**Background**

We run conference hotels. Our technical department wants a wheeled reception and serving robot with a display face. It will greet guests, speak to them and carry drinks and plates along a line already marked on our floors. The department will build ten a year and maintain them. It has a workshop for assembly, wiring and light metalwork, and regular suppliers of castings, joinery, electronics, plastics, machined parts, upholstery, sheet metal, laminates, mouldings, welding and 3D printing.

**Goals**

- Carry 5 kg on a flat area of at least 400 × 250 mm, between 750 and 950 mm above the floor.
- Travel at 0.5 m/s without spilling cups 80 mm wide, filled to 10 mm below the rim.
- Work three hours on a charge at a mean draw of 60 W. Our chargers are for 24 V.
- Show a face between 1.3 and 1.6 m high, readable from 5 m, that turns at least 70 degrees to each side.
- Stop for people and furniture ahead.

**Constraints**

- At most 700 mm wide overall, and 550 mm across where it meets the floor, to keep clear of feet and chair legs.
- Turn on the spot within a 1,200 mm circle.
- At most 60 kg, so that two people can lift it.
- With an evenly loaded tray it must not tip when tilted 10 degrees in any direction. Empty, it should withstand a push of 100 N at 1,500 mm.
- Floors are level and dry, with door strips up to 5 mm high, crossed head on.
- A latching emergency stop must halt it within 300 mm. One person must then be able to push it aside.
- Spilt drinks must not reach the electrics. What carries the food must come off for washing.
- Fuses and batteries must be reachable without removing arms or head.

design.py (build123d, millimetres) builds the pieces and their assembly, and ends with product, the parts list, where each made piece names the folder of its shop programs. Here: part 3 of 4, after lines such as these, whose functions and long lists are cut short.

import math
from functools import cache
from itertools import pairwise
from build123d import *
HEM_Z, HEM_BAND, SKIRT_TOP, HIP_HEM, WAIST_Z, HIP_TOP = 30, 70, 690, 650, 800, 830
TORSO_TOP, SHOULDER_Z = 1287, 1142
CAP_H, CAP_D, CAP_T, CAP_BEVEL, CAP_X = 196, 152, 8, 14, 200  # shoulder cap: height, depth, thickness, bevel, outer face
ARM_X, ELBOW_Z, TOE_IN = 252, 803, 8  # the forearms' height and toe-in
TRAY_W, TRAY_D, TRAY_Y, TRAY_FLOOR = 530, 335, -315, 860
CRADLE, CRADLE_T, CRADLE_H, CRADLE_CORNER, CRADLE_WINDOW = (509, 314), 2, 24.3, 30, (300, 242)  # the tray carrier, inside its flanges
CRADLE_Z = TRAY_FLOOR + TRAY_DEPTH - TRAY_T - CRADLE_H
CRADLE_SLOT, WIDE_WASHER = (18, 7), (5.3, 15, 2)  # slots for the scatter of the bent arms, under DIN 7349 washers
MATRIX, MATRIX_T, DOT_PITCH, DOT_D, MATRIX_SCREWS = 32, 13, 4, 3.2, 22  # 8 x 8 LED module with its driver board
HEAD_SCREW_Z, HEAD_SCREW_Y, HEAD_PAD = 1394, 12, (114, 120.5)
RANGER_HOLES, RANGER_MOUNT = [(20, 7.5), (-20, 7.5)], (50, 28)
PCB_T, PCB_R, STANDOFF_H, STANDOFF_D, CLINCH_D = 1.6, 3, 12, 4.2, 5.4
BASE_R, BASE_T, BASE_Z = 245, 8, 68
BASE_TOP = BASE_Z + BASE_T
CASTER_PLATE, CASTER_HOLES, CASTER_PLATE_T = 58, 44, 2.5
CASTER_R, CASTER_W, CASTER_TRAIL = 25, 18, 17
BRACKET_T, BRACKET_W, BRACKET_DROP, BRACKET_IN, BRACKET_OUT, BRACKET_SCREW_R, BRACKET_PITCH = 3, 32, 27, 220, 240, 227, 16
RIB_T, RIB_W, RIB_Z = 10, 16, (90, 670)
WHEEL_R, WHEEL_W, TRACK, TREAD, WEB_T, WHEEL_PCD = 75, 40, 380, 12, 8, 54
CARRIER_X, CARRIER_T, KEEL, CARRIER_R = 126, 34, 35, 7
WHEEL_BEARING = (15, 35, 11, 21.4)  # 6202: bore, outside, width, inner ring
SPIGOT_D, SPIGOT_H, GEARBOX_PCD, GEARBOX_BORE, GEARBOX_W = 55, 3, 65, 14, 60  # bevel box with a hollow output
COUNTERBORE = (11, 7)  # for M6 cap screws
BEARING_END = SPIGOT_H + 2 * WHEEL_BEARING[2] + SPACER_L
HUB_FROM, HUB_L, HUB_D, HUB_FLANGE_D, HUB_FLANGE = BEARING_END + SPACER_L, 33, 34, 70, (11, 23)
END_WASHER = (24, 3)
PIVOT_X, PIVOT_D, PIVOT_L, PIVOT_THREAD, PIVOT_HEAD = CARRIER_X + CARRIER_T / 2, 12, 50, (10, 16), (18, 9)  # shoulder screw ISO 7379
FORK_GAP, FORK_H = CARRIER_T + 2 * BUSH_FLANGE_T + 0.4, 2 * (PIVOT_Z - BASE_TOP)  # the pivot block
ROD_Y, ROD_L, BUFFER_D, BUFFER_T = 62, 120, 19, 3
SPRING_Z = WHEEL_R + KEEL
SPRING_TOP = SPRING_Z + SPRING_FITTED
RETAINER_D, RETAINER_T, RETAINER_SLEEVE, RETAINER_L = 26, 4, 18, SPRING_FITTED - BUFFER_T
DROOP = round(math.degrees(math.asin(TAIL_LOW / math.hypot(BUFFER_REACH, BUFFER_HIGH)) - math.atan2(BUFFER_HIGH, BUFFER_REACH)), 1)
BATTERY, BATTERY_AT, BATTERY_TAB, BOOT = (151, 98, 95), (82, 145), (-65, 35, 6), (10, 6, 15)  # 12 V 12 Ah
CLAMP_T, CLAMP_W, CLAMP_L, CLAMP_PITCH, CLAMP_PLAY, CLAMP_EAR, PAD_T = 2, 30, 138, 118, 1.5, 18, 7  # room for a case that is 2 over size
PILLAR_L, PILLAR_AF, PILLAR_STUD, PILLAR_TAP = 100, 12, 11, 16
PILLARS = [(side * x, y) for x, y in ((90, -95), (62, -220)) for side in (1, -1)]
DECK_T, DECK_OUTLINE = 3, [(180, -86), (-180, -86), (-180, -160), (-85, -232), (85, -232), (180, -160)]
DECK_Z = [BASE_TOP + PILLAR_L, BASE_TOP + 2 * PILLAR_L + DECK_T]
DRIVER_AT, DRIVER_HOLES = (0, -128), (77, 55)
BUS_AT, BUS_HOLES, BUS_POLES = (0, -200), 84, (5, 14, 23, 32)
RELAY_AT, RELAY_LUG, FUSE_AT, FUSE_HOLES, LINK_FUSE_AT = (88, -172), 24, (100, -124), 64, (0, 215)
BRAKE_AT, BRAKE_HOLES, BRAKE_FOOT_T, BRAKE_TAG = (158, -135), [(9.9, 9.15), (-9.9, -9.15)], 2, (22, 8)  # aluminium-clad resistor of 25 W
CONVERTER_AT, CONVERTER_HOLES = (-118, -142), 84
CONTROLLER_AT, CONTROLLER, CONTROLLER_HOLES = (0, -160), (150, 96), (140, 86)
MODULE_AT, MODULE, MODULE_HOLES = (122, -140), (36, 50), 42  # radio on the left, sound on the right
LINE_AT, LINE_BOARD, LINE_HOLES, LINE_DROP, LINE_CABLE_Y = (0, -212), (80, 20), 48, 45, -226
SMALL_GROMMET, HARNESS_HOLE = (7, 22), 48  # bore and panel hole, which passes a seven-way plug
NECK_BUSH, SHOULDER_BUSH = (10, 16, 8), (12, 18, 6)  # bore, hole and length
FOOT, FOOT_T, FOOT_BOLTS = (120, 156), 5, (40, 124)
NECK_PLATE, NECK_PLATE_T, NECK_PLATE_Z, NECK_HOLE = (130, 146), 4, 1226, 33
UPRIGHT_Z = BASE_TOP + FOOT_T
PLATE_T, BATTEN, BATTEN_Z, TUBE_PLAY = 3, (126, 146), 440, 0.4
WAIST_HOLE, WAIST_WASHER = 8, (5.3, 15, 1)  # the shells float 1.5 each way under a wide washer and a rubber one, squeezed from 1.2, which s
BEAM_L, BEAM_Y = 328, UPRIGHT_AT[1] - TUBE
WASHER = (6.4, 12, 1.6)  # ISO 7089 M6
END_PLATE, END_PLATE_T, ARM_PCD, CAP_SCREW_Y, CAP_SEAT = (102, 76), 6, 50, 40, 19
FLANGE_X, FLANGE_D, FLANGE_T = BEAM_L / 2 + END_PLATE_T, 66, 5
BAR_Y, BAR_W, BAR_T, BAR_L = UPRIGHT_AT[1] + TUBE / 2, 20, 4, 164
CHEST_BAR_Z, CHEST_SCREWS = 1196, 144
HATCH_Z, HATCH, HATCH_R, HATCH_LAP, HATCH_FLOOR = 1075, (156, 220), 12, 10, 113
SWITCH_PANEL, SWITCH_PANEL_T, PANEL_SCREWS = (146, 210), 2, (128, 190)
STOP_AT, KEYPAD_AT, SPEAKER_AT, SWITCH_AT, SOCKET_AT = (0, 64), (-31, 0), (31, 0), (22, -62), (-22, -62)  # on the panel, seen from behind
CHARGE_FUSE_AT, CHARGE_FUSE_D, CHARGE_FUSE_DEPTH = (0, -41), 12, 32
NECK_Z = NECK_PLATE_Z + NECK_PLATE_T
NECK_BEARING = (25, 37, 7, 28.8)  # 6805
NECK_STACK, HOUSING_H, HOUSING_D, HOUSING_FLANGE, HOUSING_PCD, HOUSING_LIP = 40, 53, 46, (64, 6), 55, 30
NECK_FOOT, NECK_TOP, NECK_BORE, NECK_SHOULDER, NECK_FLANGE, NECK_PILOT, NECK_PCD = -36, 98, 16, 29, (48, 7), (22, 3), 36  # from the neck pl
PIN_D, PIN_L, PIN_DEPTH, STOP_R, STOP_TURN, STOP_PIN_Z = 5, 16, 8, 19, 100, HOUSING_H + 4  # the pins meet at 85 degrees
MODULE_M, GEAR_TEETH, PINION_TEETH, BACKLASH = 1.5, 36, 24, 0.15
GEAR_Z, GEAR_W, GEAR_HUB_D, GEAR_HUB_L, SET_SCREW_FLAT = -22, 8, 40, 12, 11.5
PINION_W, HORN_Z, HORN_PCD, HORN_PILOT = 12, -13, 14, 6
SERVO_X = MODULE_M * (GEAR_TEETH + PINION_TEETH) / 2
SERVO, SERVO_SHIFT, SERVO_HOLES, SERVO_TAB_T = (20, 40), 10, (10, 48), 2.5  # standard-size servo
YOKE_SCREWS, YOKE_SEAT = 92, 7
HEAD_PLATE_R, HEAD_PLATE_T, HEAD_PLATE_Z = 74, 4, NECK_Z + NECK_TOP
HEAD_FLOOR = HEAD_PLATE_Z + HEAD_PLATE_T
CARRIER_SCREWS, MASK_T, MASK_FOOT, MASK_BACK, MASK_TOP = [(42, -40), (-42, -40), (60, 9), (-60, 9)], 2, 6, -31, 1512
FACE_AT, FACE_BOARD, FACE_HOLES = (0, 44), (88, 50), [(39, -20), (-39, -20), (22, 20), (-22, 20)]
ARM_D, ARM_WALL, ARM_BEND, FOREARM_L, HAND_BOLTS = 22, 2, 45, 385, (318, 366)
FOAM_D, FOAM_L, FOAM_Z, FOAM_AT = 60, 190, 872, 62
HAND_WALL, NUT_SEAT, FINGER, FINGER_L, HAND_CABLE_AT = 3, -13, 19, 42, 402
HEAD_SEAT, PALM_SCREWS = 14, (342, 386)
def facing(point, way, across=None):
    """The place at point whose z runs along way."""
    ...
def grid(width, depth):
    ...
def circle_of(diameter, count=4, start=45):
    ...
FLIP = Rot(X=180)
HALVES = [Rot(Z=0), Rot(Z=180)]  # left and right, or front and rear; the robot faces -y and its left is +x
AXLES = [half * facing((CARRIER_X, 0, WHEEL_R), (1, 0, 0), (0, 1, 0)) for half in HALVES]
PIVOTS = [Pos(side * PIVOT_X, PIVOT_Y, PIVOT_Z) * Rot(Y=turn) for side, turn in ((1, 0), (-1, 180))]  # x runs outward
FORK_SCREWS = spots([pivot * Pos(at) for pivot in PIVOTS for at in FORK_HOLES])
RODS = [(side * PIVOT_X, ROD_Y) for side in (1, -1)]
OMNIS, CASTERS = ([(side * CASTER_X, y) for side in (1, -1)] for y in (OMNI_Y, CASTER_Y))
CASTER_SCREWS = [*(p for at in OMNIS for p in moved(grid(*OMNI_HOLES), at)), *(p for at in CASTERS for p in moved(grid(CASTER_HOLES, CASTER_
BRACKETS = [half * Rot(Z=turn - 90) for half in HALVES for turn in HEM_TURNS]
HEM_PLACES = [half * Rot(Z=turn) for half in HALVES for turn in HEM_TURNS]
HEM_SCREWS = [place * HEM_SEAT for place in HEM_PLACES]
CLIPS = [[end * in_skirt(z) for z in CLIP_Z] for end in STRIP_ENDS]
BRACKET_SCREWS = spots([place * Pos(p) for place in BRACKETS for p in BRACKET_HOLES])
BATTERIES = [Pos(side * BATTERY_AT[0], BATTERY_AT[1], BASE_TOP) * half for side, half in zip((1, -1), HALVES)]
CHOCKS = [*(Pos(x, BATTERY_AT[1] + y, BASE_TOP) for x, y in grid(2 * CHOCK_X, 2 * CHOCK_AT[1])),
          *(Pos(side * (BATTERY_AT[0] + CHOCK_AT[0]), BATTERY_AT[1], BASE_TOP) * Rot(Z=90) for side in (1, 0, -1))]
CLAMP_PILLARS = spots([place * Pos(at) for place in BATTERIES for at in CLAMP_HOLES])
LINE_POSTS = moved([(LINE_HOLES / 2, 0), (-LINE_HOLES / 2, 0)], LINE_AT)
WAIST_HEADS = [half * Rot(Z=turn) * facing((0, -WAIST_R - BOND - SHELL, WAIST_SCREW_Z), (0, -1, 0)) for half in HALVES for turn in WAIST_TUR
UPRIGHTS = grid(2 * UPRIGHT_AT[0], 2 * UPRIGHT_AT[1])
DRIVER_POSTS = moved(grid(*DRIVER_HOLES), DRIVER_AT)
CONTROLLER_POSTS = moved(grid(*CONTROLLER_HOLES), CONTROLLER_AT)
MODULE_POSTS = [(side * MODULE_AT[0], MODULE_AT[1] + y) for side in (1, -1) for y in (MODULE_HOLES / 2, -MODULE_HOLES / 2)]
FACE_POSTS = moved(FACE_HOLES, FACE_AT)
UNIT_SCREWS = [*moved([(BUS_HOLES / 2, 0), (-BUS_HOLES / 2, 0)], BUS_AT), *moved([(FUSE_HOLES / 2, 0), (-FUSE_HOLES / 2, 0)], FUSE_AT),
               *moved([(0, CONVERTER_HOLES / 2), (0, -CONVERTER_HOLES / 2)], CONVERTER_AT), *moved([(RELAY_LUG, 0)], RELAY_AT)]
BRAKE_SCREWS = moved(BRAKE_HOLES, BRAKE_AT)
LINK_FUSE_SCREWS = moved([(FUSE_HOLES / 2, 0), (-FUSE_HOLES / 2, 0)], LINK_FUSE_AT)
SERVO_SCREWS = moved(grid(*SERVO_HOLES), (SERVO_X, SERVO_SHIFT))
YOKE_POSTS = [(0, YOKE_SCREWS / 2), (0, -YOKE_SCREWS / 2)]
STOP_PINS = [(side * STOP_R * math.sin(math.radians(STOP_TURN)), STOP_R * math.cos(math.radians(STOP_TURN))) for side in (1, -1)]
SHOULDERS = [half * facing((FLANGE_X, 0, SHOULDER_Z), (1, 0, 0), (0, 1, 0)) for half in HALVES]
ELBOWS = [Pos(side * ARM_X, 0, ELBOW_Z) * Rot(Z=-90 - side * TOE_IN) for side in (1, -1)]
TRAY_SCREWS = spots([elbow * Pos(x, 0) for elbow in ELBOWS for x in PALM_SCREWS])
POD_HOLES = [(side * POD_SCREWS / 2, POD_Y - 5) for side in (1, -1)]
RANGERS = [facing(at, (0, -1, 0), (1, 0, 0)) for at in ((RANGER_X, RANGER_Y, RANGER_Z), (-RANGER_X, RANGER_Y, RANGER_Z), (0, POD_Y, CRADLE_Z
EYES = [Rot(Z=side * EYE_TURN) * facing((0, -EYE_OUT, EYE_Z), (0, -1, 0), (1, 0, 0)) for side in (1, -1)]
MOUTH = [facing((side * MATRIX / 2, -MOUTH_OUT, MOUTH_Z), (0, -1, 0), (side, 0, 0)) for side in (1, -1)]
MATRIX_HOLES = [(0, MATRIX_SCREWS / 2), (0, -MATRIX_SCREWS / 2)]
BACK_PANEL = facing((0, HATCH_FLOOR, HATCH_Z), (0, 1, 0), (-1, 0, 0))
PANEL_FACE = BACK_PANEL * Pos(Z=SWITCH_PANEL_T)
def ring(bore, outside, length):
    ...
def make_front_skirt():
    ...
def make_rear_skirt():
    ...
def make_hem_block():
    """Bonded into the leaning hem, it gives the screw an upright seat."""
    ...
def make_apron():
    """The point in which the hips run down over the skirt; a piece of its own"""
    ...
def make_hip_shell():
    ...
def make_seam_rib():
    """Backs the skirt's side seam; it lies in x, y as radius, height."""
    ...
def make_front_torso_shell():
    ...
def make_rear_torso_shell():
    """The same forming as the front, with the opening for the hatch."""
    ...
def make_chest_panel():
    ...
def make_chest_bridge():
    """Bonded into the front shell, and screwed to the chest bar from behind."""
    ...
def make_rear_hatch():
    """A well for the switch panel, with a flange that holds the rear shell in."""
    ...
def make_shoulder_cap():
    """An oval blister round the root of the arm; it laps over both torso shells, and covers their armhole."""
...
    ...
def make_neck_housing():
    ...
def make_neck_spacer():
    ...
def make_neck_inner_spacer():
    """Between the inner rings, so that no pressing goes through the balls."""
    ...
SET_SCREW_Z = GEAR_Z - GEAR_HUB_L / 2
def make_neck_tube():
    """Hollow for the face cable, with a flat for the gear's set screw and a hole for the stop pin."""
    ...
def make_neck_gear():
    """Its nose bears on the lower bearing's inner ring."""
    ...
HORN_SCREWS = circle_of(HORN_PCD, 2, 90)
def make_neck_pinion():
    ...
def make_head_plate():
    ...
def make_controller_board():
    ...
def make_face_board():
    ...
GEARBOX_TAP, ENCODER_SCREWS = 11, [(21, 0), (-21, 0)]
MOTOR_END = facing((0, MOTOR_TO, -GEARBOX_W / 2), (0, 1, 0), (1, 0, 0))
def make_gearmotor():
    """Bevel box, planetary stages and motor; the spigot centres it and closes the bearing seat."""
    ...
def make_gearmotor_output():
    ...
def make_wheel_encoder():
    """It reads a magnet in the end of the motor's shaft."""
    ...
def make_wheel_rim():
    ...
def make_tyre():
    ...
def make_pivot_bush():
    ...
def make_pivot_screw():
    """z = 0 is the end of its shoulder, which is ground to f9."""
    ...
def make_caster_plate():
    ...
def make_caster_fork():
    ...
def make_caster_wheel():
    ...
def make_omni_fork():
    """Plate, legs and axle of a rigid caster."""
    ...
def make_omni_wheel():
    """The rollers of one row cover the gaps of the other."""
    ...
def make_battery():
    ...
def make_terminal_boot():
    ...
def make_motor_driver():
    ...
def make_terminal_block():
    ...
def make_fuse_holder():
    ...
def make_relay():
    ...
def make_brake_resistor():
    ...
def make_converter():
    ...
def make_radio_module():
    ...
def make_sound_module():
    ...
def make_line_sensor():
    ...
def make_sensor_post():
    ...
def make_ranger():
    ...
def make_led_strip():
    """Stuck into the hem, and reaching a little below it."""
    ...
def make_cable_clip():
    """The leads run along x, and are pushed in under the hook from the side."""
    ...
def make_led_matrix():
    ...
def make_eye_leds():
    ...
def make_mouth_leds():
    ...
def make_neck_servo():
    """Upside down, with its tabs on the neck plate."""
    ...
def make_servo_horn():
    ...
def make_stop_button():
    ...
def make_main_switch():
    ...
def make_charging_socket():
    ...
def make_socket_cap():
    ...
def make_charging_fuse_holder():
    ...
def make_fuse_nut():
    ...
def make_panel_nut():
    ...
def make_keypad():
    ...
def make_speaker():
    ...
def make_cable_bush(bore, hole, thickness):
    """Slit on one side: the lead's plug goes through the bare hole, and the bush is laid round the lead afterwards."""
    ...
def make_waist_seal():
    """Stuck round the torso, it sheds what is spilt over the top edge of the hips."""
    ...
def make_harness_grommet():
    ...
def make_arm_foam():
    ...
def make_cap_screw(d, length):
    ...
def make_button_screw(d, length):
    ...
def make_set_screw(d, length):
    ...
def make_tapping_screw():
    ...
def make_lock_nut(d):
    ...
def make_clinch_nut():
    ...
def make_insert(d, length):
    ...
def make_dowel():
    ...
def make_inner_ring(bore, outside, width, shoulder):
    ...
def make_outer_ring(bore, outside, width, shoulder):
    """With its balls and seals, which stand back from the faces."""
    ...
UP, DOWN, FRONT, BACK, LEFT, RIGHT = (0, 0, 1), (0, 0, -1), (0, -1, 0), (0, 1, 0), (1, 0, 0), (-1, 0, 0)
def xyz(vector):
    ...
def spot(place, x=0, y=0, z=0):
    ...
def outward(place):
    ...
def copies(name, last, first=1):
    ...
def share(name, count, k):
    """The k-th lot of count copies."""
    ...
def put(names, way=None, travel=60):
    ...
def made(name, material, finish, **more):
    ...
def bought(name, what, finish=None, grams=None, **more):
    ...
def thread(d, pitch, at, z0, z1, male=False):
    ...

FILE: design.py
if __name__ == "__main__":
    LOWER_DECK, UPPER_DECK = (z + DECK_T for z in DECK_Z)
    LOWER_BOARDS, UPPER_BOARDS = (z + STANDOFF_H for z in DECK_Z)
    FACE_Z = HEAD_PLATE_Z + STANDOFF_H
    NECK = Pos(Z=NECK_Z)
    SERVO_PLACE = NECK * Pos(SERVO_X, 0)
    WHEELS = [axle * Pos(Z=TRACK / 2 - CARRIER_X) for axle in AXLES]
    MOTORS = [axle * MOTOR_END for axle in AXLES]
    WHEEL_BEARINGS = [axle * Pos(Z=z) for axle in AXLES for z in (BEARING_END - WHEEL_BEARING[2], SPIGOT_H)]
    NECK_BEARINGS = [NECK * Pos(Z=z) for z in (NECK_STACK - NECK_BEARING[2], 0)]
    HEAD_SCREWS = [facing((side * HEAD_PAD[0], y, HEAD_SCREW_Z), (side, 0, 0)) for y in (-HEAD_SCREW_Y, HEAD_SCREW_Y) for side in (1, -1)]
    CHEST_SEATS = [facing((side * CHEST_SCREWS / 2, -BAR_Y - BAR_T, CHEST_BAR_Z), BACK) for side in (1, -1)]
    BATTERY_TABS = [place * Pos(BATTERY_TAB[0], side * BATTERY_TAB[1], BATTERY[2]) for side in (-1, 1) for place in BATTERIES]  # both plus, then both minus

    assembly = Compound(children=[
        # Base
        Pos(Z=BASE_Z) * make_base_plate(),  # Base plate-1
        *[Pos(at) * make_omni_fork() for at in OMNIS],  # Omni fork
        *[facing((*at, CASTER_R), LEFT) * make_omni_wheel() for at in OMNIS],  # Omni wheel
        *[Pos(at) * make_caster_plate() for at in CASTERS],  # Caster plate
        *[Pos(at) * make_caster_fork() for at in CASTERS],  # Caster fork
        *[facing((x, y + CASTER_TRAIL, CASTER_R), LEFT) * make_caster_wheel() for x, y in CASTERS],  # Caster wheel
        *[Pos(*at, BASE_Z - CASTER_PLATE_T) * FLIP * make_cap_screw(5, 10) for at in CASTER_SCREWS],  # Caster screw
        *[place * Pos(Z=BASE_Z) * make_skirt_bracket() for place in BRACKETS],  # Skirt bracket
        *[Pos(*at, BASE_Z - BRACKET_T) * FLIP * make_cap_screw(5, 10) for at in BRACKET_SCREWS],  # Bracket screw
        *[Pos(*at, BASE_Z) * make_sensor_post() for at in LINE_POSTS],  # Sensor post
        Pos(*LINE_AT, BASE_Z - LINE_DROP - PCB_T) * make_line_sensor(),  # Line sensor-1
        *[Pos(*at, BASE_Z - LINE_DROP - PCB_T) * FLIP * make_cap_screw(3, 8) for at in LINE_POSTS],  # Sensor screw
        Pos(0, LINE_CABLE_Y, BASE_Z) * make_cable_bush(*SMALL_GROMMET, BASE_T),  # Cable bush-1
        # Suspension
        *[pivot * make_pivot_block() for pivot in PIVOTS],  # Pivot block
        *[Pos(*at, BASE_TOP + FORK_H) * make_cap_screw(5, 30) for at in FORK_SCREWS],  # Block screw
        *[pivot * facing((-FORK_GAP / 2, 0, 0), LEFT) * make_pivot_screw() for pivot in PIVOTS],  # Pivot screw
        *[pivot * facing((side * CARRIER_T / 2, 0, 0), (side, 0, 0)) * make_pivot_bush() for pivot in PIVOTS for side in (1, -1)],  # Pivot bush
        *[Pos(*at, z) * make_rubber_buffer() for z in (BASE_TOP, SPRING_Z) for at in RODS],  # Rubber buffer
        *[Pos(*at, SPRING_Z) * make_suspension_spring() for at in RODS],  # Suspension spring
        *[Pos(*at, SPRING_TOP) * make_spring_retainer() for at in RODS],  # Spring retainer
        *[Pos(*at, SPRING_TOP + RETAINER_T) * make_cap_screw(8, ROD_L) for at in RODS],  # Spring rod
        *[Pos(*at, BASE_Z) * FLIP * make_lock_nut(8) for at in RODS],  # Rod nut
        # Wheel drives
        AXLES[0] * make_left_wheel_carrier(),  # Left wheel carrier-1
        AXLES[1] * make_right_wheel_carrier(),  # Right wheel carrier-1
        *[place * make_outer_ring(*WHEEL_BEARING) for place in WHEEL_BEARINGS],  # Wheel bearing outer ring
        *[place * make_inner_ring(*WHEEL_BEARING) for place in WHEEL_BEARINGS],  # Wheel bearing inner ring
        *[axle * Pos(Z=z) * make_shaft_spacer() for axle in AXLES for z in (SPIGOT_H + WHEEL_BEARING[2], BEARING_END)],  # Shaft spacer
        *[axle * make_wheel_shaft() for axle in AXLES],  # Wheel shaft
        *[axle * key_place(*seat) * make_key() for axle in AXLES for seat in KEY_SEATS],  # Parallel key
        *[axle * make_gearmotor() for axle in AXLES],  # Gearmotor
        *[axle * make_gearmotor_output() for axle in AXLES],  # Gearmotor output
        *[motor * make_wheel_encoder() for motor in MOTORS],  # Wheel encoder
        *[motor * Pos(*at, 3) * make_cap_screw(3, 8) for motor in MOTORS for at in ENCODER_SCREWS],  # Encoder screw
        *[axle * Pos(*at, CARRIER_T - COUNTERBORE[1]) * make_cap_screw(6, 35) for axle in AXLES for at in circle_of(GEARBOX_PCD)],  # Gearbox screw
        *[axle * Pos(Z=HUB_FROM) * make_wheel_hub() for axle in AXLES],  # Wheel hub
        *[axle * Pos(Z=HUB_FROM + HUB_L) * make_end_washer() for axle in AXLES],  # End washer
        *[axle * Pos(Z=HUB_FROM + HUB_L + END_WASHER[1]) * make_cap_screw(6, 20) for axle in AXLES],  # End screw
        *[wheel * make_wheel_rim() for wheel in WHEELS],  # Wheel rim
        *[wheel * make_tyre() for wheel in WHEELS],  # Tyre
        *[wheel * Pos(*at, WEB_T / 2) * make_cap_screw(6, 20) for wheel in WHEELS for at in circle_of(WHEEL_PCD)],  # Wheel screw
        # Batteries and decks
        *[place * make_battery_chock() for place in CHOCKS],  # Battery chock
        *[place * make_battery() for place in BATTERIES],  # Battery
        *[place * make_terminal_boot() for place in BATTERY_TABS],  # Terminal boot
        Pos(*LINK_FUSE_AT, BASE_TOP) * make_fuse_holder(),  # Link fuse holder-1
        *[Pos(*at, BASE_TOP + 3) * make_button_screw(4, 10) for at in LINK_FUSE_SCREWS],  # Link fuse screw
        *[place * Pos(Z=PILLAR_L - PAD_T) * make_battery_pad() for place in BATTERIES],  # Battery pad
        *[place * Pos(Z=PILLAR_L) * make_battery_clamp() for place in BATTERIES],  # Battery clamp
        *[Pos(*at, DECK_Z[0] + CLAMP_T) * make_cap_screw(6, 14) for at in CLAMP_PILLARS],  # Clamp screw
        *[Pos(*at, z - PILLAR_L) * Rot(Z=30) * make_deck_pillar() for places, z in ((PILLARS, DECK_Z[0]), (PILLARS, DECK_Z[1]), (CLAMP_PILLARS, DECK_Z[0])) for at in places],  # Deck pillar
        Pos(Z=DECK_Z[0]) * make_lower_deck(),  # Lower deck-1
        Pos(Z=DECK_Z[1]) * make_upper_deck(),  # Upper deck-1
        *[Pos(*at, UPPER_DECK) * make_cap_screw(6, 14) for at in PILLARS],  # Deck screw
        *[Pos(*at, z) * ring(3, STANDOFF_D, STANDOFF_H) for posts, z in ((DRIVER_POSTS, DECK_Z[0]), (CONTROLLER_POSTS + MODULE_POSTS, DECK_Z[1]), (FACE_POSTS, HEAD_PLATE_Z)) for at in posts],  # Standoff
        *[Pos(*at, z + PCB_T) * make_cap_screw(3, 8) for posts, z in ((DRIVER_POSTS, LOWER_BOARDS), (CONTROLLER_POSTS + MODULE_POSTS, UPPER_BOARDS), (FACE_POSTS, FACE_Z)) for at in posts],  # Board screw
        *[Pos(*at, DECK_Z[0]) * FLIP * make_clinch_nut() for at in UNIT_SCREWS],  # Deck nut
        Pos(*DRIVER_AT, LOWER_BOARDS) * make_motor_driver(),  # Motor driver-1
        Pos(*BUS_AT, LOWER_DECK) * make_terminal_block(),  # Terminal block-1
        Pos(*FUSE_AT, LOWER_DECK) * make_fuse_holder(),  # Fuse holder-1
        Pos(*RELAY_AT, LOWER_DECK) * make_relay(),  # Drive relay-1
        Pos(*CONVERTER_AT, LOWER_DECK) * make_converter(),  # Converter-1
        *[Pos(*at, LOWER_DECK + 3) * make_button_screw(4, 10) for at in UNIT_SCREWS],  # Unit screw
        Pos(*BRAKE_AT, LOWER_DECK) * make_brake_resistor(),  # Brake resistor-1
        *[Pos(*at, LOWER_DECK + BRAKE_FOOT_T) * make_cap_screw(3, 8) for at in BRAKE_SCREWS],  # Resistor screw
        Pos(*CONTROLLER_AT, UPPER_BOARDS) * make_controller_board(),  # Controller board-1
        Pos(*MODULE_AT, UPPER_BOARDS) * make_radio_module(),  # Radio module-1
        Pos(-MODULE_AT[0], MODULE_AT[1], UPPER_BOARDS) * make_sound_module(),  # Sound module-1
        # Column
        Pos(Z=BASE_TOP) * make_foot_plate(),  # Foot plate-1
        *[Pos(*at, UPRIGHT_Z) * make_upright() for at in UPRIGHTS],  # Upright
        Pos(Z=BATTEN_Z) * make_batten_plate(),  # Batten plate-1
        Pos(Z=WAIST_Z) * make_waist_plate(),  # Waist plate-1
        Pos(Z=WAIST_Z) * make_waist_ring(),  # Waist ring-1
        *[Pos(Z=z) * make_harness_grommet() for z in (BATTEN_Z, WAIST_Z)],  # Harness grommet
        *[facing((-BEAM_L / 2, y, SHOULDER_Z), LEFT, BACK) * make_shoulder_beam() for y in (BEAM_Y, -BEAM_Y)],  # Shoulder beam
        *[shoulder * Pos(Z=-END_PLATE_T) * make_shoulder_plate() for shoulder in SHOULDERS],  # Shoulder plate
        SHOULDERS[0] * FLIP * make_cable_bush(*SHOULDER_BUSH),  # Shoulder bush-1
        facing((0, -BAR_Y, CHEST_BAR_Z), FRONT, LEFT) * make_chest_bar(),  # Chest bar-1
        *[facing((0, BAR_Y, HATCH_Z + side * PANEL_SCREWS[1] / 2), BACK, LEFT) * make_back_bar() for side in (1, -1)],  # Back bar
        Pos(Z=NECK_PLATE_Z) * make_neck_plate(),  # Neck plate-1
        *[Pos(*at, UPRIGHT_Z) * make_cap_screw(8, 25) for at in grid(*FOOT_BOLTS)],  # Foot bolt
        *[Pos(*at, BASE_Z) * FLIP * make_lock_nut(8) for at in grid(*FOOT_BOLTS)],  # Foot nut
        # Neck
        NECK * make_neck_housing(),  # Neck housing-1
        *[place * make_outer_ring(*NECK_BEARING) for place in NECK_BEARINGS],  # Neck bearing outer ring
        *[place * make_inner_ring(*NECK_BEARING) for place in NECK_BEARINGS],  # Neck bearing inner ring
        NECK * Pos(Z=NECK_BEARING[2]) * make_neck_spacer(),  # Neck spacer-1
        NECK * Pos(Z=NECK_BEARING[2]) * make_neck_inner_spacer(),  # Neck inner spacer-1
        *[NECK * Pos(*at, HOUSING_FLANGE[1]) * make_cap_screw(4, 12) for at in circle_of(HOUSING_PCD)],  # Housing screw
        *[NECK * Pos(*at, HOUSING_H - PIN_DEPTH) * make_dowel() for at in STOP_PINS],  # Stop pin
        NECK * facing((0, NECK_BORE / 2 + 0.5, STOP_PIN_Z), BACK) * make_dowel(),  # Stop pin-3
        NECK * make_neck_tube(),  # Neck tube-1
        NECK * Pos(Z=NECK_TOP + NECK_PILOT[1] - NECK_BUSH[2]) * make_cable_bush(*NECK_BUSH),  # Neck bush-1
        NECK * make_neck_gear(),  # Neck gear-1
        NECK * facing((-SET_SCREW_FLAT - 8, 0, SET_SCREW_Z), RIGHT) * make_set_screw(4, 8),  # Gear set screw-1
        SERVO_PLACE * make_neck_servo(),  # Neck servo-1
        SERVO_PLACE * Rot(Z=180 / PINION_TEETH) * make_servo_horn(),  # Servo horn-1
        *[NECK * Pos(*at, SERVO_TAB_T) * make_cap_screw(3, 8) for at in SERVO_SCREWS],  # Servo screw
        SERVO_PLACE * Pos(Z=HORN_Z - PINION_W) * Rot(Z=180 / PINION_TEETH) * make_neck_pinion(),  # Neck pinion-1
        *[SERVO_PLACE * Rot(Z=180 / PINION_TEETH) * Pos(*at, HORN_Z - PINION_W) * FLIP * make_cap_screw(3, 16) for at in HORN_SCREWS],  # Pinion screw
        # Skirt and hips
        HALVES[0] * make_front_skirt(),  # Front skirt-1
        HALVES[1] * make_rear_skirt(),  # Rear skirt-1
        *[half * make_hip_shell() for half in HALVES],  # Hip shell
        HALVES[0] * make_apron(),  # Apron-1
        *[half * facing((0, RIB_T / 2, 0), FRONT, LEFT) * make_seam_rib() for half in HALVES],  # Seam rib
        *[half * make_led_strip() for half in HALVES],  # Underglow LED strip
        *[place * make_cable_clip() for pair in CLIPS for place in pair],  # Cable clip
        *[place * make_hem_block() for place in HEM_PLACES],  # Hem block
        *[place * make_button_screw(4, 10) for place in HEM_SCREWS],  # Hem screw
        RANGERS[0] * make_left_ranger_mount(),  # Left ranger mount-1
        RANGERS[1] * make_right_ranger_mount(),  # Right ranger mount-1
        *[place * make_ranger() for place in RANGERS],  # Ultrasonic ranger
        *[place * Pos(*at, -PCB_T) * FLIP * make_tapping_screw() for place in RANGERS for at in RANGER_HOLES],  # Ranger screw
        # Torso
        HALVES[0] * make_front_torso_shell(),  # Front torso shell-1
        HALVES[1] * make_rear_torso_shell(),  # Rear torso shell-1
        HALVES[0] * make_chest_panel(),  # Chest panel-1
        HALVES[0] * make_chest_bridge(),  # Chest bridge-1
        *[place * make_insert(5, 8) for place in CHEST_SEATS],  # Chest insert
        *[place * Pos(Z=BAR_T) * make_cap_screw(5, 10) for place in CHEST_SEATS],  # Chest screw
        *[place * ring(*WAIST_WASHER) for place in WAIST_HEADS],  # Waist washer
        *[place * Pos(Z=WAIST_WASHER[2]) * ring(*WIDE_WASHER) for place in WAIST_HEADS],  # Wide waist washer
        *[place * Pos(Z=WAIST_WASHER[2] + WIDE_WASHER[2]) * make_button_screw(5, 16) for place in WAIST_HEADS],  # Waist screw
        HALVES[0] * make_waist_seal(),  # Waist seal-1
        HALVES[1] * make_rear_hatch(),  # Rear hatch-1
        BACK_PANEL * make_switch_panel(),  # Switch panel-1
        *[PANEL_FACE * Pos(at) * make_cap_screw(4, 50) for at in grid(*PANEL_SCREWS)],  # Hatch screw
        PANEL_FACE * Pos(STOP_AT) * make_stop_button(),  # Emergency stop button-1
        PANEL_FACE * Pos(SWITCH_AT) * make_main_switch(),  # Main switch-1
        PANEL_FACE * Pos(SOCKET_AT) * make_charging_socket(),  # Charging socket-1
        PANEL_FACE * Pos(SOCKET_AT) * make_socket_cap(),  # Socket cap-1
        PANEL_FACE * Pos(CHARGE_FUSE_AT) * make_charging_fuse_holder(),  # Charging fuse holder-1
        BACK_PANEL * Pos(CHARGE_FUSE_AT) * make_fuse_nut(),  # Fuse nut-1
        *[BACK_PANEL * Pos(at) * make_panel_nut() for at in (STOP_AT, SWITCH_AT, SOCKET_AT)],  # Panel nut
        PANEL_FACE * Pos(KEYPAD_AT) * make_keypad(),  # Keypad-1
        BACK_PANEL * Pos(SPEAKER_AT) * make_speaker(),  # Speaker-1
        *[PANEL_FACE * Pos(at) * make_cap_screw(3, 12) for at in SPEAKER_SCREWS],  # Speaker screw
        *[BACK_PANEL * Pos(*at, -4) * FLIP * make_lock_nut(3) for at in SPEAKER_SCREWS],  # Speaker nut
        *[half * make_shoulder_cap() for half in HALVES],  # Shoulder cap
        *[shoulder * Pos(*at, CAP_SEAT) * make_cap_screw(4, 25) for shoulder in SHOULDERS for at in END_PLATE_TAPS[4]],  # Cap screw
        HALVES[0] * make_collar(),  # Collar-1
        *[NECK * Pos(*at, YOKE_SEAT) * make_cap_screw(4, 12) for at in YOKE_POSTS],  # Collar screw
        # Arms and tray
        Pos(FLANGE_X, 0, SHOULDER_Z) * make_left_arm_tube(),  # Left arm tube-1
        Pos(-FLANGE_X, 0, SHOULDER_Z) * make_right_arm_tube(),  # Right arm tube-1
        *[shoulder * make_arm_flange() for shoulder in SHOULDERS],  # Arm flange
        *[shoulder * Pos(*at, FLANGE_T) * ring(*WASHER) for shoulder in SHOULDERS for at in END_PLATE_TAPS[6]],  # Shoulder washer
        *[shoulder * Pos(*at, FLANGE_T + WASHER[2]) * make_cap_screw(6, 14) for shoulder in SHOULDERS for at in END_PLATE_TAPS[6]],  # Shoulder screw
        *[place * make_arm_foam() for elbow in ELBOWS for place in (elbow * Pos(Z=FOAM_Z - ELBOW_Z), elbow * facing((FOAM_AT, 0, 0), LEFT))],  # Arm foam
        *[elbow * make_hand() for elbow in ELBOWS],  # Hand
        *[elbow * Pos(x, 0, HEAD_SEAT) * make_cap_screw(5, 35) for elbow in ELBOWS for x in HAND_BOLTS],  # Hand bolt
        *[elbow * Pos(x, 0, NUT_SEAT) * FLIP * make_lock_nut(5) for elbow in ELBOWS for x in HAND_BOLTS],  # Hand nut
        *[shoulder * Pos(Z=CAP_X - FLANGE_X) * make_sleeve_tape() for shoulder in SHOULDERS],  # Sleeve tape
        *[half * make_upper_sleeve_a() for half in HALVES],  # Upper sleeve A
        *[half * make_upper_sleeve_b() for half in HALVES],  # Upper sleeve B
        *[elbow * make_lower_sleeve_a() for elbow in ELBOWS],  # Lower sleeve A
        *[elbow * make_lower_sleeve_b() for elbow in ELBOWS],  # Lower sleeve B
        Pos(0, TRAY_Y, CRADLE_Z) * make_tray_carrier(),  # Tray carrier-1
        *[Pos(*at, CRADLE_Z) * make_insert(5, 8) for at in TRAY_SCREWS],  # Hand insert
        *[Pos(*at, CRADLE_Z + CRADLE_T) * ring(*WIDE_WASHER) for at in TRAY_SCREWS],  # Tray washer
        *[Pos(*at, CRADLE_Z + CRADLE_T + WIDE_WASHER[2]) * make_button_screw(5, 12) for at in TRAY_SCREWS],  # Tray screw
        RANGERS[2] * make_ranger_pod(),  # Ranger pod-1
        *[Pos(*at, CRADLE_Z) * make_insert(4, 8) for at in POD_HOLES],  # Pod insert
        *[Pos(*at, CRADLE_Z + CRADLE_T) * make_button_screw(4, 10) for at in POD_HOLES],  # Pod screw
        Pos(0, TRAY_Y, TRAY_FLOOR) * make_tray(),  # Tray-1
        # Head
        Pos(Z=HEAD_PLATE_Z) * make_head_plate(),  # Head plate-1
        *[Pos(*at, HEAD_FLOOR) * make_cap_screw(4, 12) for at in circle_of(NECK_PCD)],  # Head plate screw

        Pos(*FACE_AT, FACE_Z) * make_face_board(),  # Face board-1
        HALVES[0] * make_display_carrier(),  # Display carrier-1
        *[Pos(*at, HEAD_FLOOR + MASK_FOOT) * make_button_screw(4, 12) for at in CARRIER_SCREWS],  # Carrier screw
        *[place * make_led_matrix() for place in EYES + MOUTH],  # LED module
        *[place * make_eye_leds() for place in EYES],  # Eye LEDs
        *[place * make_mouth_leds() for place in MOUTH],  # Mouth LEDs
        *[place * Pos(*at, -MATRIX_T - 3) * FLIP * make_cap_screw(3, 8) for place in EYES + MOUTH for at in MATRIX_HOLES],  # Module screw
        *[place * make_insert(4, 8) for place in HEAD_SCREWS],  # Head insert
        HALVES[0] * make_front_head_shell(),  # Front head shell-1
        HALVES[0] * make_visor(),  # Visor-1
        HALVES[1] * make_rear_head_shell(),  # Rear head shell-1
        *[place * Pos(Z=HEAD_PAD[1] - HEAD_PAD[0]) * make_button_screw(4, 12) for place in HEAD_SCREWS],  # Head screw
    ])

    WHITE, NAVY, GREY, CLOTH_WHITE = "#f2f2ee paint", "#0d0a33 paint", "dark grey paint", "#e6e5d8 fabric"
    STEEL, TURNING_STEEL, ALUMINIUM, SHEET_ALUMINIUM = "mild steel S235", "free-cutting steel 11SMnPb30", "aluminium 6061-T6", "aluminium 5052-H32"
    GEARMOTOR = "DC motor 24 V 60 W 3200 rpm with 50:1 right-angle planetary gearbox, back-drivable, with hollow output and suppression capacitors"
    CASTER, DRIVE_WHEEL = "swivel caster 50 mm, 40 kg", "polyurethane drive wheel 150 x 40"
    OMNI_CASTER = "rigid caster with double omni wheel 50 mm, polyurethane rollers, 40 kg"
    SERVO_UNIT, LED_MODULE = "geared servo 12 V, 2.5 N m, 270 degrees, with potentiometer", "red 8 x 8 LED matrix module 32 x 32 with MAX7219, 5 V 0.8 W"
    BARREL = [thread(22, 1, (0, 0), 0, -12, True)]
    SIDES = ("left", "right")

    pieces = {
        **made("Front skirt", "ABS", NAVY), **made("Rear skirt", "ABS", NAVY), **made("Seam rib", "ABS", "black plastic"),
        **made("Hip shell", "ABS", WHITE), **made("Apron", "PA12", WHITE),
        **made("Front torso shell", "ABS", WHITE), **made("Rear torso shell", "ABS", WHITE), **made("Chest panel", "ABS", NAVY),
        **made("Chest bridge", "PA12", "white plastic"), **made("Rear hatch", "PA12", WHITE), **made("Shoulder cap", "PA12", WHITE), **made("Collar", "PA12", WHITE),
        **made("Front head shell", "PA12", WHITE), **made("Rear head shell", "PA12", WHITE), **made("Visor", "acrylic", "#2a0a48 clear"),
        **made("Display carrier", "PA12", "#140530 plastic"), **made("Ranger pod", "PA12", "white plastic"), **made("Hem block", "PA12", "black plastic"),
        **made("Left ranger mount", "PA12", "black plastic"), **made("Right ranger mount", "PA12", "black plastic"),
        **made("Upper sleeve A", "fabric", CLOTH_WHITE), **made("Upper sleeve B", "fabric", CLOTH_WHITE),
        **made("Lower sleeve A", "fabric", CLOTH_WHITE), **made("Lower sleeve B", "fabric", CLOTH_WHITE), **made("Sleeve tape", "fabric", CLOTH_WHITE),
        **made("Left arm tube", STEEL, GREY), **made("Right arm tube", STEEL, GREY), **made("Arm flange", STEEL, GREY),
        **made("Hand", "PA12", WHITE), **made("Tray", "ABS", "#e9e6dc plastic"), **made("Tray carrier", SHEET_ALUMINIUM, "aluminium"),
        **made("Base plate", STEEL, GREY, threads=[thread(6, 1, at, BASE_T, 0) for at in BASE_TAPS[6]]),
        **made("Skirt bracket", STEEL, "zinc steel"), **made("Battery clamp", STEEL, "zinc steel"), **made("Battery pad", "foam", "black foam"), **made("Battery chock", "foam", "black foam"),
        **made("Deck pillar", TURNING_STEEL, "zinc steel", threads=[thread(6, 1, (0, 0), -2, -PILLAR_STUD, True), thread(6, 1, (0, 0), PILLAR_L, PILLAR_L - PILLAR_TAP)]),
        **made("Lower deck", SHEET_ALUMINIUM, "aluminium"), **made("Upper deck", SHEET_ALUMINIUM, "aluminium"),
        **made("Left wheel carrier", ALUMINIUM, "aluminium"), **made("Right wheel carrier", ALUMINIUM, "aluminium"), **made("Pivot block", ALUMINIUM, "aluminium"),
        **made("Wheel shaft", "steel C45", "steel"), **made("Shaft spacer", TURNING_STEEL, "steel"),
        **made("Wheel hub", ALUMINIUM, "aluminium"), **made("End washer", STEEL, "zinc steel"),
        **made("Spring retainer", ALUMINIUM, "aluminium"), **made("Suspension spring", "spring steel", "blackened steel"), **made("Rubber buffer", "rubber NR", "black rubber"),
        **made("Upright", STEEL, GREY), **made("Shoulder beam", STEEL, GREY), **made("Foot plate", STEEL, GREY), **made("Batten plate", STEEL, GREY),
        **made("Waist plate", STEEL, GREY), **made("Waist ring", STEEL, GREY), **made("Shoulder plate", STEEL, GREY), **made("Chest bar", STEEL, GREY),
        **made("Back bar", STEEL, GREY), **made("Neck plate", STEEL, GREY), **made("Switch panel", SHEET_ALUMINIUM, "aluminium"),
        **made("Neck housing", ALUMINIUM, "aluminium"), **made("Neck spacer", ALUMINIUM, "aluminium"), **made("Neck inner spacer", ALUMINIUM, "aluminium"), **made("Neck tube", ALUMINIUM, "aluminium"),
        **made("Neck gear", ALUMINIUM, "aluminium"), **made("Neck pinion", "acetal (POM)", "white plastic"), **made("Head plate", SHEET_ALUMINIUM, "aluminium"),
        **made("Controller board", "FR4", "green"), **made("Face board", "FR4", "green"),

        **bought("Gearmotor", GEARMOTOR, "#8a9099 paint", 2200, threads=[
            *(thread(6, 1, at, 0, -GEARBOX_TAP) for at in circle_of(GEARBOX_PCD)),
            *({"male": False, "d": 3, "pitch": 0.5, "from": spot(MOTOR_END, *at), "to": spot(MOTOR_END, *at, -8)} for at in ENCODER_SCREWS)]),
        **bought("Gearmotor output", GEARMOTOR, "steel", 250), **bought("Wheel encoder", "two-channel magnetic encoder 5 V, 16 pulses a turn", "black plastic", 25),
        **bought("Wheel rim", DRIVE_WHEEL, "aluminium", 420), **bought("Tyre", DRIVE_WHEEL, "#c8641e rubber", 240, material="TPU"),
        **bought("Caster plate", CASTER, "zinc steel", 110), **bought("Caster fork", CASTER, "zinc steel", 90), **bought("Caster wheel", CASTER, "grey rubber", 45),
        **bought("Omni fork", OMNI_CASTER, "zinc steel", 120), **bought("Omni wheel", OMNI_CASTER, "grey rubber", 70),
        **bought("Pivot bush", "flanged sintered bronze bush 12 x 16 x 16", "bronze", 12, material="sintered bronze"),
        **bought("Pivot screw", "hardened shoulder screw ISO 7379 12 x 50, M10", "blackened steel", 70, material="alloy steel 42CrMo4", threads=[thread(PIVOT_THREAD[0], 1.5, (0, 0), 0, -PIVOT_THREAD[1], True)]),
        **bought("Parallel key", "parallel key DIN 6885 A 5 x 5 x 22", "steel", 4, material="steel C45"),
        **bought("Wheel bearing outer ring", "BEARING 6202"), **bought("Wheel bearing inner ring", "BEARING 6202"),
        **bought("Neck bearing outer ring", "BEARING 6805"), **bought("Neck bearing inner ring", "BEARING 6805"),
        **bought("Battery", "sealed lead-acid battery 12 V 12 Ah", "#26282b plastic", 3800),
        **bought("Motor driver", "dual brushed motor driver 6-30 V, 10 A a channel, 30 A peak, with enable input", "#7a1f8f plastic", 50),
        **bought("Terminal block", "two-pole distribution terminal block 30 A", "black plastic", 70),
        **bought("Fuse holder", "blade fuse holder with fuse 20 A 32 V", "#d8b400 plastic", 25),
        **bought("Link fuse holder", "blade fuse holder with fuse 30 A 32 V", "#1e8a3a plastic", 25),
        **bought("Terminal boot", "insulating boot for a 6.3 mm receptacle", "black rubber", 0.7, material="rubber"),
        **bought("Drive relay", "changeover relay 40 A 30 V, coil 12 V 1.6 W", "black plastic", 35),
        **bought("Brake resistor", "aluminium-clad resistor 15 ohm 25 W", "#c9a23c paint", 14),
        **bought("Converter", "DC-DC converter 24 V to 12 V 5 A, with under-voltage cut-off at 21 V", "aluminium", 160),
        **bought("Radio module", "serial radio module 433 MHz, 5 V 0.5 W", "#1d4f9c plastic", 10),
        **bought("Sound module", "MP3 sound module with amplifier, 5 V 3 W", "#1d4f9c plastic", 12),
        **bought("Line sensor", "five-channel infrared line sensor 5 V", "#1e7a3a plastic", 18),
        **bought("Ultrasonic ranger", "ultrasonic distance sensor HC-SR04 5 V", "#4b4f63 plastic", 9),
        **bought("Underglow LED strip", "red LED strip in a PVC sleeve, 12 V 3.5 W, 700 long", "#ff2a14 plastic", 38, material="PVC"),
        **bought("Cable clip", "self-adhesive nylon cable clip 13 x 13", "white plastic", 0.3, material="PA6"),
        **bought("LED module", LED_MODULE, "#1a0820 plastic", 14, threads=[thread(3, 0.5, at, -MATRIX_T, 7 - MATRIX_T) for at in MATRIX_HOLES]),
        **bought("Eye LEDs", LED_MODULE, "#ff5a30 plastic", 1), **bought("Mouth LEDs", LED_MODULE, "#ff5a30 plastic", 1),
        **bought("Neck servo", SERVO_UNIT, "black plastic", 62),
        **bought("Servo horn", SERVO_UNIT, "aluminium", 5, threads=[thread(3, 0.5, at, HORN_Z, HORN_Z + 4.5) for at in HORN_SCREWS]),
        **bought("Emergency stop button", "latching emergency stop button 22 mm, two normally closed contacts, 24 V 3 A", "red plastic", 45, threads=BARREL),
        **bought("Main switch", "rotary main switch 22 mm, 32 V 25 A", "black plastic", 45, threads=BARREL),
        **bought("Charging socket", "charging socket 22 mm, 30 V 5 A, with break contact", "nickel", 25, threads=BARREL),
        **bought("Socket cap", "rubber sealing cap for the charging socket", "black rubber", 3, material="rubber"),
        **bought("Charging fuse holder", "panel fuse holder 12 mm with fuse 5 x 20, 4 A", "black plastic", 8, threads=[thread(CHARGE_FUSE_D, 1, (0, 0), 0, -12, True)]),
        **bought("Fuse nut", "panel nut M12 x 1", "nickel", 2, threads=[thread(CHARGE_FUSE_D, 1, (0, 0), 0, -4)]),
        **bought("Panel nut", "panel nut M22 x 1", "nickel", 6, threads=[thread(22, 1, (0, 0), 0, -4)]),
        **bought("Keypad", "self-adhesive keypad 3 x 4, 5 V", "#30343a plastic", 18),
        **bought("Speaker", "speaker 50 mm, 4 ohm 3 W", "black plastic", 55),
        **bought("Sensor post", "hexagon spacer M3 x 45, male and female", "brass", 9, threads=[thread(3, 0.5, (0, 0), 0, 6, True), thread(3, 0.5, (0, 0), -LINE_DROP, 8 - LINE_DROP)]),
        **bought("Cable bush", "split push-in rubber cable bush 7 x 22", "black rubber", 4, material="rubber"),
        **bought("Neck bush", "split push-in rubber cable bush 10 x 16", "black rubber", 2, material="rubber"),
        **bought("Shoulder bush", "split push-in rubber cable bush 12 x 18", "black rubber", 2, material="rubber"),
        **bought("Harness grommet", "split rubber grommet 48 for nine cables", "black rubber", 14, material="rubber"),
        **bought("Waist washer", "rubber washer 5.3 x 15 x 1.2", "black rubber", 0.2, material="rubber EPDM"),
        **bought("Wide waist washer", "thick washer DIN 7349 5.3 x 15 x 2", "steel", 2.4, material="stainless steel 304"),
        **bought("Tray washer", "thick washer DIN 7349 5.3 x 15 x 2", "steel", 2.4, material="stainless steel 304"),
        **bought("Waist seal", "self-adhesive EPDM lip seal 6 x 9, 710 long", "white rubber", 30, material="rubber EPDM"),
        **bought("Arm foam", "foam pipe insulation 22 x 19, 190 long", "grey foam", 14, material="foam"),
        **{name: {"bought": what} for what, names in {
            "ISO4762 M3x8": ["Sensor screw", "Encoder screw", "Board screw", "Servo screw", "Module screw", "Resistor screw"], "ISO4762 M3x12": ["Speaker screw"], "ISO4762 M3x16": ["Pinion screw"],
            "ISO4762 M4x12": ["Housing screw", "Collar screw", "Head plate screw"], "ISO4762 M4x25": ["Cap screw"], "ISO4762 M4x50": ["Hatch screw"],
            "ISO4762 M5x10": ["Caster screw", "Bracket screw", "Chest screw"], "ISO4762 M5x30": ["Block screw"], "ISO4762 M8x120": ["Spring rod"],
            "ISO4762 M6x14": ["Clamp screw", "Shoulder screw", "Deck screw"], "ISO4762 M6x20": ["End screw", "Wheel screw"],
            "ISO4762 M6x35": ["Gearbox screw"], "ISO4762 M8x25": ["Foot bolt"], "ISO7380 M4x10": ["Unit screw", "Link fuse screw", "Hem screw", "Pod screw"],
            "ISO7380 M4x12": ["Head screw", "Carrier screw"], "ISO7380 M5x12": ["Tray screw"], "ISO7380 M5x16": ["Waist screw"], "ISO4762 M5x35": ["Hand bolt"],
            "ISO4026 M4x8": ["Gear set screw"], "TAPPING 2.2x6.5": ["Ranger screw"], "ISO7040 M8": ["Rod nut", "Foot nut"], "ISO7040 M5": ["Hand nut"],
            "ISO10511 M3": ["Speaker nut"], "ISO7089 M6": ["Shoulder washer"], "CLINCH M4": ["Deck nut"],
            "INSERT M4x8": ["Head insert", "Pod insert"], "INSERT M5x8": ["Chest insert", "Hand insert"], "STANDOFF M3x12": ["Standoff"], "ISO2338 5x16": ["Stop pin"]}.items() for name in names}}

    bodies = {"base": ["Base plate-1"]}
    joints, joins, stops, springs, drive_steps = [], [], [], [], []
    locked = [("Gear set screw-1", "Neck gear-1"), *((name, "Servo horn-1") for name in copies("Pinion screw", 2)), *zip(copies("Pivot screw", 2), copies("Pivot block", 2)),
              *((name, "Base plate-1") for name in copies("Caster screw", 16) + copies("Bracket screw", 16) + copies("Block screw", 8)),
              *((name, "Neck tube-1") for name in copies("Head plate screw", 4)), *((name, "Head plate-1") for name in copies("Carrier screw", 4)),
              *((name, "Neck plate-1") for name in copies("Collar screw", 2)), *zip(copies("Tray screw", 4), copies("Hand insert", 4)), *zip(copies("Pod screw", 2), copies("Pod insert", 2))]
    # Driving adds 0.73 of its own pull to a wheel's load, and braking takes as much away: a skid cannot pitch the tray. The controller ramps at 0.6 m/s2.
    for k, side in enumerate(SIDES):
        n, out, inward, keyway = k + 1, outward(AXLES[k]), outward(AXLES[1 - k]), xyz(AXLES[k].x_axis.direction)
        outer_rings, inner_rings = share("Wheel bearing outer ring", 2, k), share("Wheel bearing inner ring", 2, k)
        spacers, keys, bushes = share("Shaft spacer", 2, k), share("Parallel key", 2, k), share("Pivot bush", 2, k)
        carrier, low_buffer, high_buffer = f"{side.title()} wheel carrier-1", f"Rubber buffer-{n}", f"Rubber buffer-{n + 2}"
        bodies[f"{side} carrier"] = [carrier, f"Gearmotor-{n}", f"Wheel encoder-{n}", high_buffer, *outer_rings, *bushes, *share("Gearbox screw", 4, k), *share("Encoder screw", 2, k)]
        bodies[f"{side} wheel"] = [*(f"{name}-{n}" for name in ("Wheel shaft", "Gearmotor output", "Wheel hub", "End washer", "End screw", "Wheel rim", "Tyre")),
                                   *inner_rings, *spacers, *keys, *share("Wheel screw", 4, k)]
        joints += [{"name": f"{side} suspension", "type": "hinge", "on": "base", "moves": f"{side} carrier", "at": spot(PIVOTS[k]), "axis": LEFT, "range": [-DROOP, 0]},
                   {"name": f"{side} wheel", "type": "hinge", "on": f"{side} carrier", "moves": f"{side} wheel", "at": spot(WHEELS[k]), "axis": LEFT}]
        stops += [{"joint": f"{side} suspension", "at": 0, "between": [high_buffer, f"Spring retainer-{n}"]}, {"joint": f"{side} suspension", "at": -DROOP, "between": [carrier, low_buffer]}]
        springs += [{"copy": f"Suspension spring-{n}", "from": [f"{side} carrier", (*RODS[k], SPRING_Z)], "to": ["base", (*RODS[k], SPRING_TOP)]}]
        joins += [*([name, carrier, "press"] for name in bushes), *([name, f"Wheel shaft-{n}", "press"] for name in inner_rings + keys),
                  [high_buffer, carrier, "glue"], [low_buffer, "Base plate-1", "glue"]]
        locked += [(f"End screw-{n}", f"Wheel shaft-{n}"), *((name, f"Wheel hub-{n}") for name in share("Wheel screw", 4, k)),
                   *((name, f"Gearmotor-{n}") for name in share("Gearbox screw", 4, k)), *((name, f"Shoulder plate-{n}") for name in share("Shoulder screw", 4, k))]
        drive_steps += [
            {"group": f"{side} shaft", "steps": [put(f"Wheel shaft-{n}"), put([outer_rings[1], inner_rings[1]], out, 70), put(spacers[0], out, 70), put([outer_rings[0], inner_rings[0]], out, 60), put(keys[0], keyway, 10)]},
            {"group": f"{side} drive", "steps": [
                put(carrier), put(bushes[0], out, 20), put(bushes[1], inward, 20), put(high_buffer, UP, 10), put(f"@{side} shaft", inward, 80),
                put([f"Gearmotor-{n}", f"Gearmotor output-{n}"], inward, 70), put(share("Gearbox screw", 4, k), out, 50), put(f"Wheel encoder-{n}", UP, 20), put(share("Encoder screw", 2, k), UP, 30),
                put(spacers[1], out, 50), put(keys[1], keyway, 10), put(f"Wheel hub-{n}", out, 40), put(f"End washer-{n}", out, 10), put(f"End screw-{n}", out, 25)]},
            put(f"@{side} drive", UP, 120), put(f"Pivot screw-{n}", out, 80), put([f"Wheel rim-{n}", f"Tyre-{n}"], out, 90), put(share("Wheel screw", 4, k), out, 60)]
    for n, at in enumerate(OMNIS, 1):
        bodies[f"omni wheel {n}"] = [f"Omni wheel-{n}"]
        joints += [{"name": f"omni wheel {n}", "type": "hinge", "on": "base", "moves": f"omni wheel {n}", "at": (*at, CASTER_R), "axis": LEFT}]
    for n, (x, y) in enumerate(CASTERS, 1):
        bodies |= {f"caster fork {n}": [f"Caster fork-{n}"], f"caster wheel {n}": [f"Caster wheel-{n}"]}
        joints += [{"name": f"caster swivel {n}", "type": "hinge", "on": "base", "moves": f"caster fork {n}", "at": (x, y, BASE_Z - 8), "axis": UP},
                   {"name": f"caster wheel {n}", "type": "hinge", "on": f"caster fork {n}", "moves": f"caster wheel {n}", "at": (x, y + CASTER_TRAIL, CASTER_R), "axis": LEFT}]
    bodies["head"] = ["Neck tube-1", "Neck inner spacer-1", "Neck bush-1", "Neck gear-1", "Gear set screw-1", "Stop pin-3", "Head plate-1", "Face board-1", "Display carrier-1", "Front head shell-1", "Rear head shell-1", "Visor-1",
                      *copies("Neck bearing inner ring", 2), *copies("Head plate screw", 4), *copies("Standoff", 16, 13), *copies("Board screw", 16, 13), *copies("Carrier screw", 4),
                      *copies("LED module", 4), *copies("Eye LEDs", 2), *copies("Mouth LEDs", 2), *copies("Module screw", 8), *copies("Head insert", 4), *copies("Head screw", 4)]
    bodies["neck pinion"] = ["Servo horn-1", "Neck pinion-1", *copies("Pinion screw", 2)]
    joints += [{"name": "neck", "type": "hinge", "on": "base", "moves": "head", "at": (0, 0, NECK_Z + NECK_STACK / 2), "axis": UP, "range": [-80, 80]},
               {"name": "neck servo", "type": "hinge", "on": "base", "moves": "neck pinion", "at": spot(SERVO_PLACE, z=HORN_Z), "axis": UP}]

    joins += [[screw, piece, "glue"] for screw, piece in locked]
    # The column and the arms are MIG-welded. ABS is bonded to ABS with methacrylate; unlike plastics take an elastic adhesive.
    joins += [
        *([upright, other, "weld"] for upright in copies("Upright", 4) for other in ("Foot plate-1", "Batten plate-1", "Waist plate-1", "Neck plate-1")),
        *([f"Upright-{n}", other, "weld"] for n in (1, 3) for other in ("Shoulder beam-1", "Back bar-1", "Back bar-2")),
        *([f"Upright-{n}", other, "weld"] for n in (2, 4) for other in ("Shoulder beam-2", "Chest bar-1")),
        *([beam, end, "weld"] for beam in copies("Shoulder beam", 2) for end in copies("Shoulder plate", 2)),
        ["Waist ring-1", "Waist plate-1", "weld"], ["Left arm tube-1", "Arm flange-1", "weld"], ["Right arm tube-1", "Arm flange-2", "weld"],
        ["Cable bush-1", "Base plate-1", "press"], ["Neck bush-1", "Neck tube-1", "press"], ["Shoulder bush-1", "Shoulder plate-1", "press"],
        *([name, f"Hand-{k + 1}", "press"] for k in (0, 1) for name in share("Hand insert", 2, k)),
        *([name, "Lower deck-1", "press"] for name in copies("Standoff", 4) + copies("Deck nut", 7)), *([name, "Upper deck-1", "press"] for name in copies("Standoff", 12, 5)),
        *([name, "Head plate-1", "press"] for name in copies("Standoff", 16, 13)),
        *([name, "Neck housing-1", "press"] for name in copies("Stop pin", 2)),
        *([name, "Neck tube-1", "press"] for name in [*copies("Neck bearing inner ring", 2), "Stop pin-3"]),
        *([name, "Display carrier-1", "press"] for name in copies("Head insert", 4)), *([name, "Chest bridge-1", "press"] for name in copies("Chest insert", 2)),
        *([name, "Ranger pod-1", "press"] for name in copies("Pod insert", 2)),
        *([name, "Front skirt-1", "glue"] for name in ["Hip shell-1", "Apron-1", "Underglow LED strip-1", "Left ranger mount-1", "Right ranger mount-1", *copies("Seam rib", 2), *copies("Hem block", 4), *share("Cable clip", 2, 0)]),
        *([name, "Rear skirt-1", "glue"] for name in ["Hip shell-2", "Underglow LED strip-2", *copies("Hem block", 8, 5), *share("Cable clip", 2, 1)]),
        *(["Waist seal-1", name, "glue"] for name in ("Front torso shell-1", "Rear torso shell-1")), ["Tray-1", "Tray carrier-1", "rests"],
        *([name, "Base plate-1", "glue"] for name in copies("Battery chock", 7)), ["Socket cap-1", "Charging socket-1", "press"], *([f"Terminal boot-{k + 1}", f"Battery-{k % 2 + 1}", "press"] for k in range(4)),
        ["Chest panel-1", "Front torso shell-1", "glue"], ["Chest bridge-1", "Front torso shell-1", "glue"], ["Visor-1", "Front head shell-1", "glue"], ["Keypad-1", "Switch panel-1", "glue"],
        *(join for n in (1, 2) for join in (
            [f"Battery pad-{n}", f"Battery clamp-{n}", "glue"], [f"Sleeve tape-{n}", f"Shoulder cap-{n}", "glue"],
            [f"Upper sleeve A-{n}", f"Sleeve tape-{n}", "sew"], [f"Upper sleeve B-{n}", f"Sleeve tape-{n}", "sew"],
            [f"Upper sleeve A-{n}", f"Upper sleeve B-{n}", "sew"], [f"Lower sleeve A-{n}", f"Lower sleeve B-{n}", "sew"],
            [f"Upper sleeve A-{n}", f"Lower sleeve A-{n}", "sew"], [f"Upper sleeve B-{n}", f"Lower sleeve B-{n}", "sew"])),
        *([foam, f"{side.title()} arm tube-1", "glue"] for k, side in enumerate(SIDES) for foam in share("Arm foam", 2, k))]

    def ranger_steps(k, mount):
        back = xyz(-Vector(outward(RANGERS[k])))
        return [put(mount), put(f"Ultrasonic ranger-{k + 1}", back, 20), put(share("Ranger screw", 2, k), back, 15)]

    def hem_steps(k):
        return [put(name, xyz(-Vector(outward(place))), 30) for name, place in zip(share("Hem block", 4, k), HEM_SCREWS[4 * k:])]

    def clip_steps(k):
        return [put(name, outward(place), 20) for name, place in zip(share("Cable clip", 2, k), CLIPS[k])]

    def arm_steps(k):
        n, tube, out = k + 1, f"{SIDES[k].title()} arm tube-1", outward(SHOULDERS[k])
        across, along = Vector(ELBOWS[k].y_axis.direction), xyz(ELBOWS[k].x_axis.direction)
        return [{"group": f"{SIDES[k]} arm", "steps": [put(tube), put(f"Arm flange-{n}", xyz(-Vector(out)), 10)]}, put(f"@{SIDES[k]} arm", out, 80),
                put(share("Shoulder washer", 4, k), out, 40), put(share("Shoulder screw", 4, k), out, 40),
                *({"put": [foam], "along": tube} for foam in share("Arm foam", 2, k)),
                # The sewn sleeve is pulled on over the padded tube, and the wrist goes into its cuff afterwards
                {"group": f"{SIDES[k]} sleeve", "steps": [put(f"Upper sleeve A-{n}"), put(f"Upper sleeve B-{n}", (BACK, FRONT)[k], 20),
                                                          put(f"Lower sleeve A-{n}", DOWN, 20), put(f"Lower sleeve B-{n}", xyz(across), 20)]},
                {"put": [f"@{SIDES[k]} sleeve"], "along": share("Arm foam", 2, k)[1]},
                {"group": f"{SIDES[k]} hand", "steps": [put(f"Hand-{n}"), put(share("Hand insert", 2, k), UP, 15)]}, put(f"@{SIDES[k]} hand", along, 150),
                put(share("Hand bolt", 2, k), UP, 70), put(share("Hand nut", 2, k), DOWN, 30)]

    order = [
        {"group": "column", "steps": [
            put("Foot plate-1"), put(copies("Upright", 4), UP, 20), put("Batten plate-1", UP, 800), put("Waist plate-1", UP, 440), put("Waist ring-1", UP, 440),
            put(copies("Shoulder beam", 2), LEFT, 240), put("Shoulder plate-1", LEFT, 20), put("Shoulder plate-2", RIGHT, 20),
            put("Chest bar-1", FRONT, 20), put(copies("Back bar", 2), BACK, 20), put("Neck plate-1", UP, 20)]},
        put("Base plate-1"), *(put([f"Omni fork-{n}", f"Omni wheel-{n}"], DOWN, 20) for n in (1, 2)),
        *(put([f"Caster plate-{n}", f"Caster fork-{n}", f"Caster wheel-{n}"], DOWN, 20) for n in (1, 2)), put(copies("Caster screw", 16), DOWN, 70),
        put(copies("Skirt bracket", 8), DOWN, 20), put(copies("Bracket screw", 16), DOWN, 40),
        put(copies("Sensor post", 2), DOWN, 20), put("Line sensor-1", DOWN, 20), put(copies("Sensor screw", 2), DOWN, 20), put("Cable bush-1", UP, 15),
        put(copies("Pivot block", 2), UP, 20), put(copies("Block screw", 8), UP, 40), put(copies("Rubber buffer", 2), UP, 10),
        *drive_steps, put(copies("Suspension spring", 2), UP, 20), put(copies("Spring retainer", 2), UP, 70), put(copies("Spring rod", 2), UP, 130), put(copies("Rod nut", 2), DOWN, 30),
        put("@column", UP, 200), put(copies("Foot bolt", 4), UP, 40), put(copies("Foot nut", 4), DOWN, 30), put(copies("Harness grommet", 2), UP, 15),
        {"put": ["Shoulder bush-1"], "path": [[-15, 0, 0], [0, 0, 80]]},
        put("Link fuse holder-1", UP, 20), put(copies("Link fuse screw", 2), UP, 40), put(copies("Battery chock", 7), UP, 30),
        put(copies("Deck pillar", 12, 9), UP, 130), put(copies("Battery", 2), UP, 110), put(copies("Terminal boot", 4), UP, 15),
        *(step for n in (1, 2) for step in ({"group": f"clamp {n}", "steps": [put(f"Battery clamp-{n}"), put(f"Battery pad-{n}", DOWN, 30)]}, put(f"@clamp {n}", UP, 40))),
        put(copies("Clamp screw", 4), UP, 30), put(copies("Deck pillar", 4), UP, 20),
        {"group": "lower deck", "steps": [put("Lower deck-1"), put(copies("Standoff", 4) + copies("Deck nut", 7), DOWN, 20), put("Motor driver-1", UP, 20), put(copies("Board screw", 4), UP, 30),
                                          put(["Terminal block-1", "Fuse holder-1", "Drive relay-1", "Converter-1", "Brake resistor-1"], UP, 40), put(copies("Unit screw", 7) + copies("Resistor screw", 2), UP, 40)]},
        put("@lower deck", UP, 40), put(copies("Deck pillar", 8, 5), UP, 20),
        {"group": "upper deck", "steps": [put("Upper deck-1"), put(copies("Standoff", 12, 5), DOWN, 20), put(["Controller board-1", "Radio module-1", "Sound module-1"], UP, 20), put(copies("Board screw", 12, 5), UP, 30)]},
        put("@upper deck", UP, 40), put(copies("Deck screw", 4), UP, 30),
        # The neck is built at the bench: its tube stands on its flange, and each bearing is pressed on by its inner ring
        {"group": "neck tube", "steps": [put("Neck tube-1"), put("Stop pin-3", BACK, 20)]},
        {"group": "neck housing", "steps": [put("Neck housing-1"), put(copies("Stop pin", 2), UP, 20), put("@neck tube", UP, 100), put(["Neck bearing outer ring-1", "Neck bearing inner ring-1"], DOWN, 80),
                                            put(["Neck inner spacer-1", "Neck spacer-1"], DOWN, 80), put(["Neck bearing outer ring-2", "Neck bearing inner ring-2"], DOWN, 50)]},
        put("@neck housing", UP, 50), put(copies("Housing screw", 4), UP, 60),
        {"put": ["Neck gear-1"], "path": [[0, 0, -38], [-110, 0, 0]]}, put("Gear set screw-1", RIGHT, 20),
        put(["Neck servo-1", "Servo horn-1"], UP, 30), put(copies("Servo screw", 4), UP, 40), {"put": ["Neck pinion-1"], "path": [[0, 0, -20], [110, 0, 0]]}, {"put": copies("Pinion screw", 2), "path": [[0, 0, -20], [110, 0, 0]]},
        {"group": "front torso", "steps": [put("Chest bridge-1"), put(copies("Chest insert", 2), BACK, 15), put("Front torso shell-1", FRONT, 100), put("Chest panel-1", FRONT, 50)]},
